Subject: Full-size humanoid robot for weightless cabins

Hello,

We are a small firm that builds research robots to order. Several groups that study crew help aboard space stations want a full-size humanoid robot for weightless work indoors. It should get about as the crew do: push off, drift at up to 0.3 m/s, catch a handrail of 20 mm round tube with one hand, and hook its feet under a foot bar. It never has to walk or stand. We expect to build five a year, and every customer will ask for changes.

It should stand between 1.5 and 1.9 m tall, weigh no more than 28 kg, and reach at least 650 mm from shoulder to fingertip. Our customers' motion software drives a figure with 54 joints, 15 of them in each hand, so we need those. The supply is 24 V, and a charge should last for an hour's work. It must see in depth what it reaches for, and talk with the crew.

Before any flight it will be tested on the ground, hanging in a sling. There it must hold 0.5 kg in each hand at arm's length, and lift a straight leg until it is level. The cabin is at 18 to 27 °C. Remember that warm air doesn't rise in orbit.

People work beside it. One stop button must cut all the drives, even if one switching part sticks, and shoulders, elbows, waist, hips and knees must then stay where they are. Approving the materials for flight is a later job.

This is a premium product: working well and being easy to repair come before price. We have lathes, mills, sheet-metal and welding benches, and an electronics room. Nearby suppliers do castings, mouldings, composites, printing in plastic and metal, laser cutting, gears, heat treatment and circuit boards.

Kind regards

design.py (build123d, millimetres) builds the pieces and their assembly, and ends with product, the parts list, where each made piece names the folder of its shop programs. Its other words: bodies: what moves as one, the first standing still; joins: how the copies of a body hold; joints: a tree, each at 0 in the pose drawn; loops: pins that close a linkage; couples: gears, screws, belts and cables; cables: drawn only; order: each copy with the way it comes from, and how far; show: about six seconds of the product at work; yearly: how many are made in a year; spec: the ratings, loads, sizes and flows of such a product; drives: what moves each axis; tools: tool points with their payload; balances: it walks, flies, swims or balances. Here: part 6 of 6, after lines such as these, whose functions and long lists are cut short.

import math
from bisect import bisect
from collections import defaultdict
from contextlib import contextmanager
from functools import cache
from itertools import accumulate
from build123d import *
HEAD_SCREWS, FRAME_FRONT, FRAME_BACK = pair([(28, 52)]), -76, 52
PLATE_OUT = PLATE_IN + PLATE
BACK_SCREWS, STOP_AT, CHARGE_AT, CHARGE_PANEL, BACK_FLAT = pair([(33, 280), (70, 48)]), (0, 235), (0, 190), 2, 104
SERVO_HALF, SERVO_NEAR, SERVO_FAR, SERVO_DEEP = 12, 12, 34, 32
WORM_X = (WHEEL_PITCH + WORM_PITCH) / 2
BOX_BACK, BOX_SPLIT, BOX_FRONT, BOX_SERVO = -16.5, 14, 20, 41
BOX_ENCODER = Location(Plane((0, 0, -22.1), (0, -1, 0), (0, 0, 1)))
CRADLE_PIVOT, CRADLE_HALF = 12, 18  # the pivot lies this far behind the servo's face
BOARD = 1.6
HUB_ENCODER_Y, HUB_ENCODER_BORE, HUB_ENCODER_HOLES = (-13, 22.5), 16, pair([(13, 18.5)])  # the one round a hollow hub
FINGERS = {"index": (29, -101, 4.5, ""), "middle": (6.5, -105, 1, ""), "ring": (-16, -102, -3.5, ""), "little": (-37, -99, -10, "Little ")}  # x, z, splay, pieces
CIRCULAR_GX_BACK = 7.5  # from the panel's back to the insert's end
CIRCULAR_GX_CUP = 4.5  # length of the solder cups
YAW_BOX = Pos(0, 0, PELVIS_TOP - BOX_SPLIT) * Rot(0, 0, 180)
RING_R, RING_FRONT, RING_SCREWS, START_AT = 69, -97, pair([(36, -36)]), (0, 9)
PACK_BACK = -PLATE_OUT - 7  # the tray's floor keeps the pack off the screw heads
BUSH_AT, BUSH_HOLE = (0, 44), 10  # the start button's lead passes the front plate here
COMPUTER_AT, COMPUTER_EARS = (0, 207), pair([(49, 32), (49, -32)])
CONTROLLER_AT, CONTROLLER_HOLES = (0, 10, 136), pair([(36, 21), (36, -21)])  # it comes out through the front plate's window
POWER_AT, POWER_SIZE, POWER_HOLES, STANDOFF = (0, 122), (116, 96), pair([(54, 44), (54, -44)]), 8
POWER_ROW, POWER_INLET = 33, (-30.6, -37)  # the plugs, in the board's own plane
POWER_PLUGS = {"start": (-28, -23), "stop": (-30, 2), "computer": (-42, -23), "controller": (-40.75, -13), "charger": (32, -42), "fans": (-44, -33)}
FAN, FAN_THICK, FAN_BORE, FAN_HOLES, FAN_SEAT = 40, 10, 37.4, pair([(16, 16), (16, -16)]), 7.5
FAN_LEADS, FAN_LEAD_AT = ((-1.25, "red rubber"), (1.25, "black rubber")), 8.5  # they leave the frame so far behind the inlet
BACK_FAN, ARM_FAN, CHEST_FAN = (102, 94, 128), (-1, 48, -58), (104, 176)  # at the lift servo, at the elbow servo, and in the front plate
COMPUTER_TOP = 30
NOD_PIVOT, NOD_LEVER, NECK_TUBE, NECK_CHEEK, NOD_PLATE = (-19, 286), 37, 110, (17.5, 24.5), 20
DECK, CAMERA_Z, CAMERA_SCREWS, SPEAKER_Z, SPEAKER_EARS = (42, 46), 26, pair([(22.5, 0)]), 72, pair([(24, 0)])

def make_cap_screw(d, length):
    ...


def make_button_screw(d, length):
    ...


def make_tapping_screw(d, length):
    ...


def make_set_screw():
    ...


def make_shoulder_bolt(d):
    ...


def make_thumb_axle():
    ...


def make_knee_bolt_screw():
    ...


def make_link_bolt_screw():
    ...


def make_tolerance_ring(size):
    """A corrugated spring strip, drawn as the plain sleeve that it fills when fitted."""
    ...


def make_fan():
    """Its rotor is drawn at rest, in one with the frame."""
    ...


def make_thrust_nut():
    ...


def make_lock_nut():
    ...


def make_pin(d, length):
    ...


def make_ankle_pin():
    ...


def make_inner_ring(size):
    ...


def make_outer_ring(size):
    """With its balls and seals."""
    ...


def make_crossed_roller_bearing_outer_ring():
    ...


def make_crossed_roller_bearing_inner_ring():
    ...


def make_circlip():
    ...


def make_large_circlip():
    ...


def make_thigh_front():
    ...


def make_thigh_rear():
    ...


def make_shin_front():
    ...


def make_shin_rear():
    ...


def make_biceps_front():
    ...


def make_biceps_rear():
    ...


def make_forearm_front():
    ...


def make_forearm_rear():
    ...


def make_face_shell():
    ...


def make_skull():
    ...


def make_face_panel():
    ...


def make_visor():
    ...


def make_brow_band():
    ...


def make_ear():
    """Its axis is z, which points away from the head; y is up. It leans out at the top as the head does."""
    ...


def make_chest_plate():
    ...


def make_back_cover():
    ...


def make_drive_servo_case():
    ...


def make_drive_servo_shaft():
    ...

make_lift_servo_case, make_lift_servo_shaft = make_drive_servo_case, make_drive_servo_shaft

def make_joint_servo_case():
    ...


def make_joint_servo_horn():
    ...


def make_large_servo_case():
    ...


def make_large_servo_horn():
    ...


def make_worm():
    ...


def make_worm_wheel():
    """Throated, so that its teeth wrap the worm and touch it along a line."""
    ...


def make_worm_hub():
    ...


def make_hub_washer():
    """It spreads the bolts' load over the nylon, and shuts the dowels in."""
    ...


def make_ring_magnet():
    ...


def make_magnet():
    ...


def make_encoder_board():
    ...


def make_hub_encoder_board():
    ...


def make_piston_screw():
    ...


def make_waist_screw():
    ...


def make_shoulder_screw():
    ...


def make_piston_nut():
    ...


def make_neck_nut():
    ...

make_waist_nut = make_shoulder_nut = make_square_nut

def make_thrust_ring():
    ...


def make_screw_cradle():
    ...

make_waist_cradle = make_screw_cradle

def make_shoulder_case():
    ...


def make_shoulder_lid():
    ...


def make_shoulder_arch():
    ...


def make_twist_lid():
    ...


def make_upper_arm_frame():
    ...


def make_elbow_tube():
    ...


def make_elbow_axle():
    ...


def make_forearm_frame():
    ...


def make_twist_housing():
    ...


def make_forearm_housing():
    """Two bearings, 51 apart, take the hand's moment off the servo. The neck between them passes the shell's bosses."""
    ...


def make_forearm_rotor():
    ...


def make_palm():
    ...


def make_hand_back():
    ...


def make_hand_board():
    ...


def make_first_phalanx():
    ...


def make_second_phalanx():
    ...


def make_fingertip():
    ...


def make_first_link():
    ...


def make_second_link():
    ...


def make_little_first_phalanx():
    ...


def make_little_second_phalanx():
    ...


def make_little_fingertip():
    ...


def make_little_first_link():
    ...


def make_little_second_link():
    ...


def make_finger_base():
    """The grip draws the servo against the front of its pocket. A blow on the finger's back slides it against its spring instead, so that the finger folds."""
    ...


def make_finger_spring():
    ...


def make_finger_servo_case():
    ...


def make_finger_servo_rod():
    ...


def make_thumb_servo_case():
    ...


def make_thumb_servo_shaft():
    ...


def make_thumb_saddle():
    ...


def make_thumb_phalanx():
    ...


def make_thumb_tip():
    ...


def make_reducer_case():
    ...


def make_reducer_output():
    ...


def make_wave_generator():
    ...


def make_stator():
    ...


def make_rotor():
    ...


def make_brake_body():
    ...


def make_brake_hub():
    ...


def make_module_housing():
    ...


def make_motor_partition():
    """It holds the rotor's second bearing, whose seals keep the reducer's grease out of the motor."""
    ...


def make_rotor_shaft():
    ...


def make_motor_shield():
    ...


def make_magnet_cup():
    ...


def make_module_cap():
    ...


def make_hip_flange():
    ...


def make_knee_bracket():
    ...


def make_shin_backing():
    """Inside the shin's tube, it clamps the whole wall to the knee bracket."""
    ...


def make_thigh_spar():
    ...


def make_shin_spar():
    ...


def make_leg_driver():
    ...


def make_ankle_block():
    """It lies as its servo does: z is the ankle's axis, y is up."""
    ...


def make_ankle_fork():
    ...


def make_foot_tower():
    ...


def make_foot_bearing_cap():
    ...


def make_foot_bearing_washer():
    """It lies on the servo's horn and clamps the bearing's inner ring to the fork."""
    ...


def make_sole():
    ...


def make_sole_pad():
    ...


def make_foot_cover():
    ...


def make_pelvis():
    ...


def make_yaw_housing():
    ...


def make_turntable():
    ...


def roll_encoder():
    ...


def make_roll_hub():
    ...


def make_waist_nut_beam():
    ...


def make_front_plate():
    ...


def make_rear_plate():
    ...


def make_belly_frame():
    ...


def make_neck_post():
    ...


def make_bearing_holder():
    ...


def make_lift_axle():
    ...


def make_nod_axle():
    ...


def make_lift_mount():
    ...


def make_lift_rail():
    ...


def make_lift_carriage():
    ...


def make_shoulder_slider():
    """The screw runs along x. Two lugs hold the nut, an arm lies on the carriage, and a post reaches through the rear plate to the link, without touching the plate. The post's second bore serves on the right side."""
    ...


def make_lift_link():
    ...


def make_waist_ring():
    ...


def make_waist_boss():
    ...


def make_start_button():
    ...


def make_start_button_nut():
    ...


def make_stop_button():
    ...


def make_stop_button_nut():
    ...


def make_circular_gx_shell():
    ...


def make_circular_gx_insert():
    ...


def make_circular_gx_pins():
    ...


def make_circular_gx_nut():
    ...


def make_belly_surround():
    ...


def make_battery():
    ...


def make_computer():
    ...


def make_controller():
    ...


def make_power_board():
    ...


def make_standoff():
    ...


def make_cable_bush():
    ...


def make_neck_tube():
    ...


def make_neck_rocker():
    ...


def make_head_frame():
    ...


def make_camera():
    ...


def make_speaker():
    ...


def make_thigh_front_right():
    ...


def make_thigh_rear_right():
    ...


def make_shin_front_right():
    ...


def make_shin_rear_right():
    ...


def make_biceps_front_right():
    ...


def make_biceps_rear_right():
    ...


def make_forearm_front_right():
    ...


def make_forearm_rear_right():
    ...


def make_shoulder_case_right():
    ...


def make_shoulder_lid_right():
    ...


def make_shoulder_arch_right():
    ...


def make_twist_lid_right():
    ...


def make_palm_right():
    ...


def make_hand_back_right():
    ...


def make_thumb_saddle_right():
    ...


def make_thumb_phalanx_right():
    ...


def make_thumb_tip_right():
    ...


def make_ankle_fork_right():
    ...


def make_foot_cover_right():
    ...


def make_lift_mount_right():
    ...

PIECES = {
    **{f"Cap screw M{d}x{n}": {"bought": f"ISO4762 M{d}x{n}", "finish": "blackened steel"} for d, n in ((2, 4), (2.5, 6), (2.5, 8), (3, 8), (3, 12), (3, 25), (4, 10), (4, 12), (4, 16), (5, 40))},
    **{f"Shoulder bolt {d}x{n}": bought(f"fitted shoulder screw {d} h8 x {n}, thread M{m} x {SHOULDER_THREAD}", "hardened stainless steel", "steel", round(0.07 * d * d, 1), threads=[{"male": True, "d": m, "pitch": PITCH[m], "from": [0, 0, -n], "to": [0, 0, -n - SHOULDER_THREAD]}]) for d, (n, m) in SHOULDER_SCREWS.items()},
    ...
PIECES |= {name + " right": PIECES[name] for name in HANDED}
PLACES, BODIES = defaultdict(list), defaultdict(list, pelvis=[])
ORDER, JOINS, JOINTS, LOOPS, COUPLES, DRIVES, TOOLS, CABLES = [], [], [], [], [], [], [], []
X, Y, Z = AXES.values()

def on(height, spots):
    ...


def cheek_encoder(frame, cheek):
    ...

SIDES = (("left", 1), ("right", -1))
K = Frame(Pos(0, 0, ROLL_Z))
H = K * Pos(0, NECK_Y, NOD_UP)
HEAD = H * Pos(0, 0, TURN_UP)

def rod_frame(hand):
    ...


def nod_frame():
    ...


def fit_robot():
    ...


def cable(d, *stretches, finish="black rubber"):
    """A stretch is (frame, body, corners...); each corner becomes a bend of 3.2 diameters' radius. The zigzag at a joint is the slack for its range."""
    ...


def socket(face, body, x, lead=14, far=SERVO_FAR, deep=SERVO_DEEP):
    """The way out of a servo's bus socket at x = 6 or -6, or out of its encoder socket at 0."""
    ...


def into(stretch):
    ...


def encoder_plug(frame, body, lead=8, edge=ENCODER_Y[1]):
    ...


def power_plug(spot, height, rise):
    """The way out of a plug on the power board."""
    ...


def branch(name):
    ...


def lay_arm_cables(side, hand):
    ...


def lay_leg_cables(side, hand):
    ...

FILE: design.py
def lay_cables():
    trunk = lambda *spots: (K, "trunk", *spots)
    logic = lambda name, rise: power_plug(POWER_PLUGS[name], 7, rise)
    usb = lambda x: trunk((x, -PLATE_OUT - 11.5, COMPUTER_AT[1] - 36.1), (x, -PLATE_OUT - 11.5, 152))
    x, z = POWER_AT[0] - POWER_INLET[0], POWER_AT[1] + POWER_INLET[1]
    for dx, finish in ((-3.6, "red rubber"), (3.6, "black rubber")):
        spare = [(x + dx, dx - 26), (dx - 45, dx - 26), (dx - 45, 12 - dx), (x + dx, 12 - dx)]  # lets the pack come out before it is unplugged
        cable(3.8, trunk(*on(z, [(x + dx, PACK_BACK), *spare, (x + dx, PLATE_OUT + STANDOFF - 16)])), finish=finish)
    cable(2.5, logic("start", 17), trunk((24, 71.6, 68), (20, 5, 68), (0, -12, BUSH_AT[1]), (0, -61, BUSH_AT[1]), (0, -61, START_AT[1]), (0, RING_FRONT + 21, START_AT[1])))
    cable(2.5, logic("stop", 23), trunk((13, 78, 140), (13, 78, 186), (0, 60, 214), (0, 60, STOP_AT[1]), (0, 74, STOP_AT[1])))
    cable(3.5, power_plug(POWER_PLUGS["charger"], 11, 24), trunk((0, 78.6, 140), (0, 78.6, CHARGE_AT[1]), (0, BACK_FLAT - CHARGE_PANEL - CIRCULAR_GX_BACK - CIRCULAR_GX_CUP, CHARGE_AT[1])))
    cable(2.5, logic("computer", 17), trunk((40, 71.6, 69), (40, -18, 69), (40, -18, 152)), into(usb(30)))
    for shift, finish in FAN_LEADS:
        x, y, z = CHEST_FAN[0], -PLATE_OUT - FAN_LEAD_AT, CHEST_FAN[1] - 8 - shift
        cable(1.2, usb(30 + shift), trunk((60 + shift, y, 152 - shift), (60 + shift, y, z), (x - FAN / 2, y, z)), finish=finish)
        y = FAN_LEAD_AT - PLATE_OUT - COMPUTER_TOP - FAN_THICK
        cable(1.2, usb(30 + shift), trunk((8 + shift, y, 152), (8 + shift, y, COMPUTER_AT[1] - FAN / 2)), finish=finish)
    y, low, high = CONTROLLER_AT[1] - BOARD - 7, CONTROLLER_AT[2] - 20.5, CONTROLLER_AT[2] + 20.5
    cable(3, logic("controller", 23), trunk((32, 77.6, 68), (30, -10, 68), (18, -12, 92), (18, -12, low), (18, y, low)))
    cable(3, usb(10), trunk((10, -30, 152), (10, -16, high), (10, y, high)))

    left, right = (rod_frame(hand) * Pos(0, 0, CRADLE_PIVOT) for _, hand in SIDES)
    yaw = (K * YAW_BOX).at((-WORM_X, -BOX_SERVO, 0), Y, X)
    cable(3.5, branch("waist"), trunk((-9, 80, 206), (-9, 28, 206), (-6, 28, 70), (-4, 14, 34)), (K, "turntable", (10, 16, 0), (6, 12, -30)), into(socket(left, "left waist cradle", 6, 36)))
    cable(3.5, socket(left, "left waist cradle", -6, 26), (K, "turntable", (0, -22, -50)), into(socket(right, "right waist cradle", -6, 26)))
    cable(3.5, socket(right, "right waist cradle", 6, 40), (K, "turntable", (0, 3.5, -48), (0, 3.5, -110)), (K, "pelvis", (0, 3.5, -135), (0, 3.5, -151), (-18, 34, -151), (-36, 40, -150), (-36, 62.5, -148)), into(socket(yaw, "pelvis", -6, 36)))
    cable(2, encoder_plug(K * roll_encoder(), "turntable", 20), into(socket(left, "left waist cradle", 0, 18)))
    cable(2, encoder_plug(K * YAW_BOX * BOX_ENCODER, "pelvis", 28, HUB_ENCODER_Y[1]), (K, "pelvis", (-50, 55, -147)), into(socket(yaw, "pelvis", 0, 56)))

    nod, turn = nod_frame()[0] * Pos(0, 0, CRADLE_PIVOT), H * Pos(0, 0, NOD_PLATE + SERVO_DEEP)
    cable(3, branch("neck"), trunk((9, 80, 206), (7, 29, 206)), into(socket(nod, "nod cradle", 6, 17)))
    cable(3, socket(nod, "nod cradle", -6, 17), trunk((-6, 29, 312), (-6, 18, 340), (-6, 18, 405)), (H, "neck", (14, 36, -34), (-16, 40, -10), (-6, 43, 10)), into(socket(turn, "neck", -6, 12)))
    cable(2, encoder_plug(cheek_encoder(H, NECK_CHEEK), "neck", 12), (H, "neck", (24, 24, -30)), trunk((2, 36, 412), (2, 11, 385), (2, 11, 338), (2, 27, 312)), into(socket(nod, "nod cradle", 0, 15)))
    for s, x, ends in ((1, -10, [(12, -42, 58), (16, -48, CAMERA_Z), (39, -58, CAMERA_Z), (39, FRAME_FRONT, CAMERA_Z)]), (-1, -30, [(0, 20, SPEAKER_Z), (0, FRAME_BACK, SPEAKER_Z)])):
        cable(3, usb(x), trunk((x, -20, 152), (x, -20, 215), (11 * s, 36, 240), (9 * s, 36, 312), (8 * s, 25, 345), (8 * s, 25, 400)), (H, "neck", (2 * s, 49, -40), (19 * s, 22, -10), (19 * s, 22, 32), (22 * s, -20, 40)),
              (HEAD, "head", (22 * s, 2, 23), (4 * s, 0, 26), (4 * s, 0, 58), *ends))
    for side, hand in SIDES:
        lay_arm_cables(side, hand)
        lay_leg_cables(side, hand)


def pose(**joints):
    """Angles by joint; a name without its side moves both."""
    names = {joint["name"] for joint in JOINTS}
    return {name: angle for key, angle in joints.items() for name in (prefix + key.replace("_", " ") for prefix in ("", "left ", "right ")) if name in names}


def grasp(angle):
    return {**{f"{name}_1": angle for name in FINGERS}, "thumb_swing": angle, "thumb_1": angle / 2, "thumb_2": angle / 2}


def work_show():
    rest = {drive["joint"]: 0 for drive in DRIVES}
    reach = rest | pose(waist_yaw=25, head_turn=35, nod=10, lift=22, swing=50, elbow=25, forearm_twist=60, wrist=-20)
    grip = reach | pose(waist_yaw=-10, waist_roll=6, head_turn=-25, nod=-8, twist=15, elbow=55, wrist=15, hip=30, knee=45, ankle=15, foot_turn=12, **grasp(55))
    return [{"move": move, "seconds": seconds} for move, seconds in ((reach, 2), (grip, 2), (rest, 4))]


fit_robot()

if __name__ == "__main__":
    assembly = Compound(children=[
        *[place * make_pelvis() for place in PLACES["Pelvis"]],  # Pelvis
        *[place * make_pin(4, 16) for place in PLACES["Pin 4x16"]],  # Pin 4x16
        *[place * make_worm_hub() for place in PLACES["Worm hub"]],  # Worm hub
        *[place * make_worm_wheel() for place in PLACES["Worm wheel"]],  # Worm wheel
        *[place * make_cap_screw(3, 12) for place in PLACES["Cap screw M3x12"]],  # Cap screw M3x12
        *[place * make_inner_ring("6806") for place in PLACES["Bearing 6806 inner ring"]],  # Bearing 6806 inner ring
        *[place * make_outer_ring("6806") for place in PLACES["Bearing 6806 outer ring"]],  # Bearing 6806 outer ring
        *[place * make_ring_magnet() for place in PLACES["Ring magnet"]],  # Ring magnet
        *[place * make_worm() for place in PLACES["Worm"]],  # Worm
        *[place * make_tolerance_ring("6806") for place in PLACES["Tolerance ring 6806"]],  # Tolerance ring 6806
        *[place * make_tolerance_ring("6812") for place in PLACES["Tolerance ring 6812"]],  # Tolerance ring 6812
        *[place * make_inner_ring("6800") for place in PLACES["Bearing 6800 inner ring"]],  # Bearing 6800 inner ring
        *[place * make_outer_ring("6800") for place in PLACES["Bearing 6800 outer ring"]],  # Bearing 6800 outer ring
        *[place * make_yaw_housing() for place in PLACES["Yaw housing"]],  # Yaw housing
        *[place * make_tapping_screw(2.9, 13) for place in PLACES["Tapping screw 2.9x13"]],  # Tapping screw 2.9x13
        *[place * make_drive_servo_case() for place in PLACES["Drive servo case"]],  # Drive servo case
        *[place * make_drive_servo_shaft() for place in PLACES["Drive servo shaft"]],  # Drive servo shaft
        *[place * make_tapping_screw(2.9, 9.5) for place in PLACES["Tapping screw 2.9x9.5"]],  # Tapping screw 2.9x9.5
        *[place * make_set_screw() for place in PLACES["Set screw"]],  # Set screw
        *[place * make_encoder_board() for place in PLACES["Encoder board"]],  # Encoder board
        *[place * make_hub_encoder_board() for place in PLACES["Hub encoder board"]],  # Hub encoder board
        *[place * make_tapping_screw(2.2, 6.5) for place in PLACES["Tapping screw 2.2x6.5"]],  # Tapping screw 2.2x6.5
        *[place * make_inner_ring("6812") for place in PLACES["Bearing 6812 inner ring"]],  # Bearing 6812 inner ring
        *[place * make_outer_ring("6812") for place in PLACES["Bearing 6812 outer ring"]],  # Bearing 6812 outer ring
        *[place * make_turntable() for place in PLACES["Turntable"]],  # Turntable
        *[place * make_hub_washer() for place in PLACES["Hub washer"]],  # Hub washer
        *[place * make_cap_screw(4, 16) for place in PLACES["Cap screw M4x16"]],  # Cap screw M4x16
        *[place * make_rear_plate() for place in PLACES["Rear plate"]],  # Rear plate
        *[place * make_bearing_holder() for place in PLACES["Bearing holder"]],  # Bearing holder
        *[place * make_button_screw(3, 8) for place in PLACES["Button screw M3x8"]],  # Button screw M3x8
        *[place * make_lift_mount() for place in PLACES["Lift mount"]],  # Lift mount
        *[place * make_shoulder_screw() for place in PLACES["Shoulder screw"]],  # Shoulder screw
        *[place * make_circlip() for place in PLACES["Circlip"]],  # Circlip
        *[place * make_thrust_ring() for place in PLACES["Thrust ring"]],  # Thrust ring
        *[place * make_inner_ring("3800") for place in PLACES["Bearing 3800 inner ring"]],  # Bearing 3800 inner ring
        *[place * make_outer_ring("3800") for place in PLACES["Bearing 3800 outer ring"]],  # Bearing 3800 outer ring
        *[place * make_thrust_nut() for place in PLACES["Thrust nut"]],  # Thrust nut
        *[place * make_lift_servo_case() for place in PLACES["Lift servo case"]],  # Lift servo case
        *[place * make_lift_servo_shaft() for place in PLACES["Lift servo shaft"]],  # Lift servo shaft
        *[place * make_button_screw(3, 20) for place in PLACES["Button screw M3x20"]],  # Button screw M3x20
        *[place * make_shoulder_slider() for place in PLACES["Shoulder slider"]],  # Shoulder slider
        *[place * make_shoulder_nut() for place in PLACES["Shoulder nut"]],  # Shoulder nut
        *[place * make_tapping_screw(3.5, 9.5) for place in PLACES["Tapping screw 3.5x9.5"]],  # Tapping screw 3.5x9.5
        *[place * make_lift_rail() for place in PLACES["Lift rail"]],  # Lift rail
        *[place * make_lift_carriage() for place in PLACES["Lift carriage"]],  # Lift carriage
        *[place * make_link_bolt_screw() for place in PLACES["Shoulder bolt 5x10"]],  # Shoulder bolt 5x10
        *[place * make_lift_mount_right() for place in PLACES["Lift mount right"]],  # Lift mount right
        *[place * make_belly_frame() for place in PLACES["Belly frame"]],  # Belly frame
        *[place * make_controller() for place in PLACES["Controller"]],  # Controller
        *[place * make_neck_post() for place in PLACES["Neck post"]],  # Neck post
        *[place * make_screw_cradle() for place in PLACES["Screw cradle"]],  # Screw cradle
        *[place * make_piston_screw() for place in PLACES["Piston screw"]],  # Piston screw
        *[place * make_neck_tube() for place in PLACES["Neck tube"]],  # Neck tube
        *[place * make_neck_nut() for place in PLACES["Neck nut"]],  # Neck nut
        *[place * make_tapping_screw(2.2, 9.5) for place in PLACES["Tapping screw 2.2x9.5"]],  # Tapping screw 2.2x9.5
        *[place * make_pin(5, 14) for place in PLACES["Knurled pin 5x14"]],  # Knurled pin 5x14
        *[place * make_neck_rocker() for place in PLACES["Neck rocker"]],  # Neck rocker
        *[place * make_joint_servo_case() for place in PLACES["Joint servo case"]],  # Joint servo case
        *[place * make_joint_servo_horn() for place in PLACES["Joint servo horn"]],  # Joint servo horn
        *[place * make_cap_screw(2.5, 8) for place in PLACES["Cap screw M2.5x8"]],  # Cap screw M2.5x8
        *[place * make_twist_housing() for place in PLACES["Twist housing"]],  # Twist housing
        *[place * make_head_frame() for place in PLACES["Head frame"]],  # Head frame
        *[place * make_shoulder_bolt(3) for place in PLACES["Shoulder bolt 3x4"]],  # Shoulder bolt 3x4
        *[place * make_nod_axle() for place in PLACES["Nod axle"]],  # Nod axle
        *[place * make_magnet() for place in PLACES["Magnet"]],  # Magnet
        *[place * make_pin(5, 20) for place in PLACES["Knurled pin 5x20"]],  # Knurled pin 5x20
        *[place * make_front_plate() for place in PLACES["Front plate"]],  # Front plate
        *[place * make_cable_bush() for place in PLACES["Cable bush"]],  # Cable bush
        *[place * make_tapping_screw(3.5, 13) for place in PLACES["Tapping screw 3.5x13"]],  # Tapping screw 3.5x13
        *[place * make_shoulder_case() for place in PLACES["Shoulder case"]],  # Shoulder case
        *[place * make_shoulder_lid() for place in PLACES["Shoulder lid"]],  # Shoulder lid
        *[place * make_lift_link() for place in PLACES["Lift link"]],  # Lift link
        *[place * make_lift_axle() for place in PLACES["Lift axle"]],  # Lift axle
        *[place * make_shoulder_case_right() for place in PLACES["Shoulder case right"]],  # Shoulder case right
        *[place * make_shoulder_lid_right() for place in PLACES["Shoulder lid right"]],  # Shoulder lid right
        *[place * make_standoff() for place in PLACES["Standoff"]],  # Standoff
        *[place * make_power_board() for place in PLACES["Power board"]],  # Power board
        *[place * make_button_screw(3, 6) for place in PLACES["Button screw M3x6"]],  # Button screw M3x6
        *[place * make_computer() for place in PLACES["Computer"]],  # Computer
        *[place * make_fan() for place in PLACES["Fan"]],  # Fan
        *[place * make_button_screw(3, 16) for place in PLACES["Button screw M3x16"]],  # Button screw M3x16
        *[place * make_tapping_screw(2.9, 16) for place in PLACES["Tapping screw 2.9x16"]],  # Tapping screw 2.9x16
        *[place * make_roll_hub() for place in PLACES["Roll hub"]],  # Roll hub
        *[place * make_waist_cradle() for place in PLACES["Waist cradle"]],  # Waist cradle
        *[place * make_waist_screw() for place in PLACES["Waist screw"]],  # Waist screw
        *[place * make_waist_nut_beam() for place in PLACES["Waist nut beam"]],  # Waist nut beam
        *[place * make_waist_nut() for place in PLACES["Waist nut"]],  # Waist nut
        *[place * make_pin(5, 10) for place in PLACES["Knurled pin 5x10"]],  # Knurled pin 5x10
        *[place * make_thigh_spar() for place in PLACES["Thigh spar"]],  # Thigh spar
        *[place * make_module_housing() for place in PLACES["Module housing"]],  # Module housing
        *[place * make_stator() for place in PLACES["Stator"]],  # Stator
        *[place * make_rotor() for place in PLACES["Rotor"]],  # Rotor
        *[place * make_reducer_case() for place in PLACES["Reducer case"]],  # Reducer case
        *[place * make_reducer_output() for place in PLACES["Reducer output"]],  # Reducer output
        *[place * make_wave_generator() for place in PLACES["Wave generator"]],  # Wave generator
        *[place * make_motor_partition() for place in PLACES["Motor partition"]],  # Motor partition
        *[place * make_inner_ring("6701") for place in PLACES["Bearing 6701 inner ring"]],  # Bearing 6701 inner ring
        *[place * make_outer_ring("6701") for place in PLACES["Bearing 6701 outer ring"]],  # Bearing 6701 outer ring
        *[place * make_rotor_shaft() for place in PLACES["Rotor shaft"]],  # Rotor shaft
        *[place * make_cap_screw(3, 25) for place in PLACES["Cap screw M3x25"]],  # Cap screw M3x25
        *[place * make_motor_shield() for place in PLACES["Motor shield"]],  # Motor shield
        *[place * make_brake_body() for place in PLACES["Brake body"]],  # Brake body
        *[place * make_brake_hub() for place in PLACES["Brake hub"]],  # Brake hub
        *[place * make_pin(4, 50) for place in PLACES["Pin 4x50"]],  # Pin 4x50
        *[place * make_magnet_cup() for place in PLACES["Magnet cup"]],  # Magnet cup
        *[place * make_module_cap() for place in PLACES["Module cap"]],  # Module cap
        *[place * make_hip_flange() for place in PLACES["Hip flange"]],  # Hip flange
        *[place * make_cap_screw(4, 12) for place in PLACES["Cap screw M4x12"]],  # Cap screw M4x12
        *[place * make_knee_bracket() for place in PLACES["Knee bracket"]],  # Knee bracket
        *[place * make_cap_screw(4, 10) for place in PLACES["Cap screw M4x10"]],  # Cap screw M4x10
        *[place * make_cap_screw(5, 40) for place in PLACES["Cap screw M5x40"]],  # Cap screw M5x40
        *[place * make_lock_nut() for place in PLACES["Lock nut"]],  # Lock nut
        *[place * make_leg_driver() for place in PLACES["Leg driver"]],  # Leg driver
        *[place * make_shin_spar() for place in PLACES["Shin spar"]],  # Shin spar
        *[place * make_shin_backing() for place in PLACES["Shin backing"]],  # Shin backing
        *[place * make_knee_bolt_screw() for place in PLACES["Shoulder bolt 6x16"]],  # Shoulder bolt 6x16
        *[place * make_ankle_block() for place in PLACES["Ankle block"]],  # Ankle block
        *[place * make_large_servo_case() for place in PLACES["Large servo case"]],  # Large servo case
        *[place * make_large_servo_horn() for place in PLACES["Large servo horn"]],  # Large servo horn
        *[place * make_cap_screw(3, 8) for place in PLACES["Cap screw M3x8"]],  # Cap screw M3x8
        *[place * make_inner_ring("686") for place in PLACES["Bearing 686 inner ring"]],  # Bearing 686 inner ring
        *[place * make_outer_ring("686") for place in PLACES["Bearing 686 outer ring"]],  # Bearing 686 outer ring
        *[place * make_ankle_fork() for place in PLACES["Ankle fork"]],  # Ankle fork
        *[place * make_foot_tower() for place in PLACES["Foot tower"]],  # Foot tower
        *[place * make_shoulder_bolt(4) for place in PLACES["Shoulder bolt 4x5"]],  # Shoulder bolt 4x5
        *[place * make_foot_bearing_cap() for place in PLACES["Foot bearing cap"]],  # Foot bearing cap
        *[place * make_foot_bearing_washer() for place in PLACES["Foot bearing washer"]],  # Foot bearing washer
        *[place * make_crossed_roller_bearing_inner_ring() for place in PLACES["Bearing 3010 inner ring"]],  # Bearing 3010 inner ring
        *[place * make_crossed_roller_bearing_outer_ring() for place in PLACES["Bearing 3010 outer ring"]],  # Bearing 3010 outer ring
        *[place * make_ankle_pin() for place in PLACES["Knurled pin 6x14"]],  # Knurled pin 6x14
        *[place * make_foot_cover() for place in PLACES["Foot cover"]],  # Foot cover
        *[place * make_sole() for place in PLACES["Sole"]],  # Sole
        *[place * make_sole_pad() for place in PLACES["Sole pad"]],  # Sole pad
        *[place * make_tapping_screw(4.2, 19) for place in PLACES["Tapping screw 4.2x19"]],  # Tapping screw 4.2x19
        *[place * make_thigh_front() for place in PLACES["Thigh front"]],  # Thigh front
        *[place * make_thigh_rear() for place in PLACES["Thigh rear"]],  # Thigh rear
        *[place * make_shin_front() for place in PLACES["Shin front"]],  # Shin front
        *[place * make_shin_rear() for place in PLACES["Shin rear"]],  # Shin rear
        *[place * make_ankle_fork_right() for place in PLACES["Ankle fork right"]],  # Ankle fork right
        *[place * make_foot_cover_right() for place in PLACES["Foot cover right"]],  # Foot cover right
        *[place * make_thigh_front_right() for place in PLACES["Thigh front right"]],  # Thigh front right
        *[place * make_thigh_rear_right() for place in PLACES["Thigh rear right"]],  # Thigh rear right
        *[place * make_shin_front_right() for place in PLACES["Shin front right"]],  # Shin front right
        *[place * make_shin_rear_right() for place in PLACES["Shin rear right"]],  # Shin rear right
        *[place * make_waist_ring() for place in PLACES["Waist ring"]],  # Waist ring
        *[place * make_waist_boss() for place in PLACES["Waist boss"]],  # Waist boss
        *[place * make_start_button() for place in PLACES["Start button"]],  # Start button
        *[place * make_start_button_nut() for place in PLACES["Start button nut"]],  # Start button nut
        *[place * make_belly_surround() for place in PLACES["Belly surround"]],  # Belly surround
        *[place * make_chest_plate() for place in PLACES["Chest plate"]],  # Chest plate
        *[place * make_battery() for place in PLACES["Battery"]],  # Battery
        *[place * make_button_screw(4, 10) for place in PLACES["Button screw M4x10"]],  # Button screw M4x10
        *[place * make_back_cover() for place in PLACES["Back cover"]],  # Back cover
        *[place * make_stop_button() for place in PLACES["Stop button"]],  # Stop button
        *[place * make_stop_button_nut() for place in PLACES["Stop button nut"]],  # Stop button nut
        *[place * make_circular_gx_shell() for place in PLACES["Charging socket"]],  # Charging socket
        *[place * make_circular_gx_insert() for place in PLACES["Charging socket insert"]],  # Charging socket insert
        *[place * make_circular_gx_pins() for place in PLACES["Charging socket pins"]],  # Charging socket pins
        *[place * make_circular_gx_nut() for place in PLACES["Charging socket nut"]],  # Charging socket nut
        *[place * make_camera() for place in PLACES["Camera"]],  # Camera
        *[place * make_speaker() for place in PLACES["Speaker"]],  # Speaker
        *[place * make_skull() for place in PLACES["Skull"]],  # Skull
        *[place * make_face_shell() for place in PLACES["Face shell"]],  # Face shell
        *[place * make_face_panel() for place in PLACES["Face panel"]],  # Face panel
        *[place * make_brow_band() for place in PLACES["Brow band"]],  # Brow band
        *[place * make_visor() for place in PLACES["Visor"]],  # Visor
        *[place * make_ear() for place in PLACES["Ear"]],  # Ear
        *[place * make_shoulder_arch() for place in PLACES["Shoulder arch"]],  # Shoulder arch
        *[place * make_twist_lid() for place in PLACES["Twist lid"]],  # Twist lid
        *[place * make_upper_arm_frame() for place in PLACES["Upper arm frame"]],  # Upper arm frame
        *[place * make_elbow_tube() for place in PLACES["Elbow tube"]],  # Elbow tube
        *[place * make_piston_nut() for place in PLACES["Piston nut"]],  # Piston nut
        *[place * make_forearm_frame() for place in PLACES["Forearm frame"]],  # Forearm frame
        *[place * make_forearm_housing() for place in PLACES["Forearm housing"]],  # Forearm housing
        *[place * make_tapping_screw(3.5, 19) for place in PLACES["Tapping screw 3.5x19"]],  # Tapping screw 3.5x19
        *[place * make_forearm_rotor() for place in PLACES["Forearm rotor"]],  # Forearm rotor
        *[place * make_large_circlip() for place in PLACES["Large circlip"]],  # Large circlip
        *[place * make_cap_screw(2.5, 6) for place in PLACES["Cap screw M2.5x6"]],  # Cap screw M2.5x6
        *[place * make_palm() for place in PLACES["Palm"]],  # Palm
        *[place * make_thumb_servo_case() for place in PLACES["Thumb servo case"]],  # Thumb servo case
        *[place * make_thumb_servo_shaft() for place in PLACES["Thumb servo shaft"]],  # Thumb servo shaft
        *[place * make_thumb_saddle() for place in PLACES["Thumb saddle"]],  # Thumb saddle

        *[place * make_thumb_phalanx() for place in PLACES["Thumb phalanx"]],  # Thumb phalanx
        *[place * make_pin(3, 6) for place in PLACES["Knurled pin 3x6"]],  # Knurled pin 3x6
        *[place * make_thumb_tip() for place in PLACES["Thumb tip"]],  # Thumb tip
        *[place * make_thumb_axle() for place in PLACES["Shoulder bolt 3x30"]],  # Shoulder bolt 3x30
        *[place * make_cap_screw(2, 4) for place in PLACES["Cap screw M2x4"]],  # Cap screw M2x4
        *[place * make_finger_spring() for place in PLACES["Finger spring"]],  # Finger spring
        *[place * make_finger_base() for place in PLACES["Finger base"]],  # Finger base
        *[place * make_finger_servo_case() for place in PLACES["Finger servo case"]],  # Finger servo case
        *[place * make_finger_servo_rod() for place in PLACES["Finger servo rod"]],  # Finger servo rod
        *[place * make_first_link() for place in PLACES["First link"]],  # First link
        *[place * make_pin(2, 8) for place in PLACES["Pin 2x8"]],  # Pin 2x8
        *[place * make_first_phalanx() for place in PLACES["First phalanx"]],  # First phalanx
        *[place * make_pin(2, 14) for place in PLACES["Knurled pin 2x14"]],  # Knurled pin 2x14
        *[place * make_second_link() for place in PLACES["Second link"]],  # Second link
        *[place * make_second_phalanx() for place in PLACES["Second phalanx"]],  # Second phalanx
        *[place * make_fingertip() for place in PLACES["Fingertip"]],  # Fingertip
        *[place * make_little_first_link() for place in PLACES["Little first link"]],  # Little first link
        *[place * make_little_first_phalanx() for place in PLACES["Little first phalanx"]],  # Little first phalanx
        *[place * make_little_second_link() for place in PLACES["Little second link"]],  # Little second link
        *[place * make_little_second_phalanx() for place in PLACES["Little second phalanx"]],  # Little second phalanx
        *[place * make_little_fingertip() for place in PLACES["Little fingertip"]],  # Little fingertip
        *[place * make_hand_back() for place in PLACES["Hand back"]],  # Hand back
        *[place * make_hand_board() for place in PLACES["Hand board"]],  # Hand board
        *[place * make_elbow_axle() for place in PLACES["Elbow axle"]],  # Elbow axle
        *[place * make_biceps_front() for place in PLACES["Biceps front"]],  # Biceps front
        *[place * make_biceps_rear() for place in PLACES["Biceps rear"]],  # Biceps rear
        *[place * make_forearm_front() for place in PLACES["Forearm front"]],  # Forearm front
        *[place * make_forearm_rear() for place in PLACES["Forearm rear"]],  # Forearm rear
        *[place * make_shoulder_arch_right() for place in PLACES["Shoulder arch right"]],  # Shoulder arch right
        *[place * make_twist_lid_right() for place in PLACES["Twist lid right"]],  # Twist lid right
        *[place * make_palm_right() for place in PLACES["Palm right"]],  # Palm right
        *[place * make_thumb_saddle_right() for place in PLACES["Thumb saddle right"]],  # Thumb saddle right
        *[place * make_thumb_phalanx_right() for place in PLACES["Thumb phalanx right"]],  # Thumb phalanx right
        *[place * make_thumb_tip_right() for place in PLACES["Thumb tip right"]],  # Thumb tip right
        *[place * make_hand_back_right() for place in PLACES["Hand back right"]],  # Hand back right
        *[place * make_biceps_front_right() for place in PLACES["Biceps front right"]],  # Biceps front right
        *[place * make_biceps_rear_right() for place in PLACES["Biceps rear right"]],  # Biceps rear right
        *[place * make_forearm_front_right() for place in PLACES["Forearm front right"]],  # Forearm front right
        *[place * make_forearm_rear_right() for place in PLACES["Forearm rear right"]],  # Forearm rear right
    ])

product = {
    "name": "Free-flying humanoid robot",
    "yearly": 5,
    "pieces": {name: PIECES[name] if "bought" in PIECES[name] else {"folder": name.lower().replace(" ", "_"), **PIECES[name]} for name in PLACES},
    "bodies": dict(BODIES),
    "joins": JOINS,
    "joints": JOINTS,
    "loops": LOOPS,
    "couples": COUPLES,
    "drives": DRIVES,
    "tools": TOOLS,
    # Rails. Battery, 21 to 29 V, 30 A: main fuse 20 A on the power board. Both "24 V" rails are at the battery's voltage.
    # The charging socket takes 29.4 V 4 A from a charger, through a fuse of 5 A and a diode that leaves its pins dead.
    # LOGIC, 24 V, 1.3 A, fuse 2 A, through the start button: computer, controller, relay coils, and four fans of 0.05 A: two on the board's fan plug, two on the computer's supply plug.
    # DRIVES, 24 V, 20 A, behind two contactors in series. Each has a contact of the stop button and an enable of the controller to itself, and is read back.
    # The precharge resistor across the second has a relay and an enable of its own, in the second stop loop, so that either loop alone cuts the drives.
    # Eight branches, each fused for its cable, which keeps its size to the end: 4 mm, 2 x 0.75 mm2, 10 A (legs); 3.5 mm, 2 x 0.5 mm2, 7.5 A (shoulders, arms, waist); 3 mm, 2 x 0.34 mm2, 5 A (neck).
    # A drive servo or leg motor draws 3 A at its rated torque. The controller keeps a branch under its fuse and all under 18 A.
    # A drive servo's rating is for 15% of the time, and its driver folds back when it is hot: a stroke takes 3 s at most, and screws and worms hold without current.
    # Every branch cable carries 24 V, ground and the controller's RS-485 pair, from socket to socket; each servo has its driver in its case.
    # Waist branch: left and right roll servos, yaw servo. Neck branch: nod servo, head turn servo. Shoulder branch: lift and swing servos.
    # Arm branch: twist, elbow, forearm and wrist servos, and the hand board, whose 8 V 3 A rail feeds seven finger and thumb servos. The elbow's fan shares that servo's plug.
    # Leg branch: hip driver, knee driver, ankle servo, foot turn servo. Each driver has one cable to its motor and Hall sensors, one to its brake, which closes without power, and one to its encoder.
    # The encoder boards of yaw, roll, nod, lift, swing, twist and elbow take 3.3 V from their servo's encoder socket, by four cores.
    # Camera and speaker take 5 V from the computer's USB, over which the controller talks too. These leads have angled plugs, USB-C at the end that is threaded through the neck.
    # A cable of several cores is drawn as one, and without its plugs and the ties that hold it to the spars
    "cables": CABLES,
    "order": ORDER,
    "show": work_show(),
    "balances": True,  # it flies in weightlessness; on a floor it hangs in a sling, by the four holes in the top of its frame plates
    "spec": {"size": [None, None, 1710], "grams": 25000, "volts": 24},
}
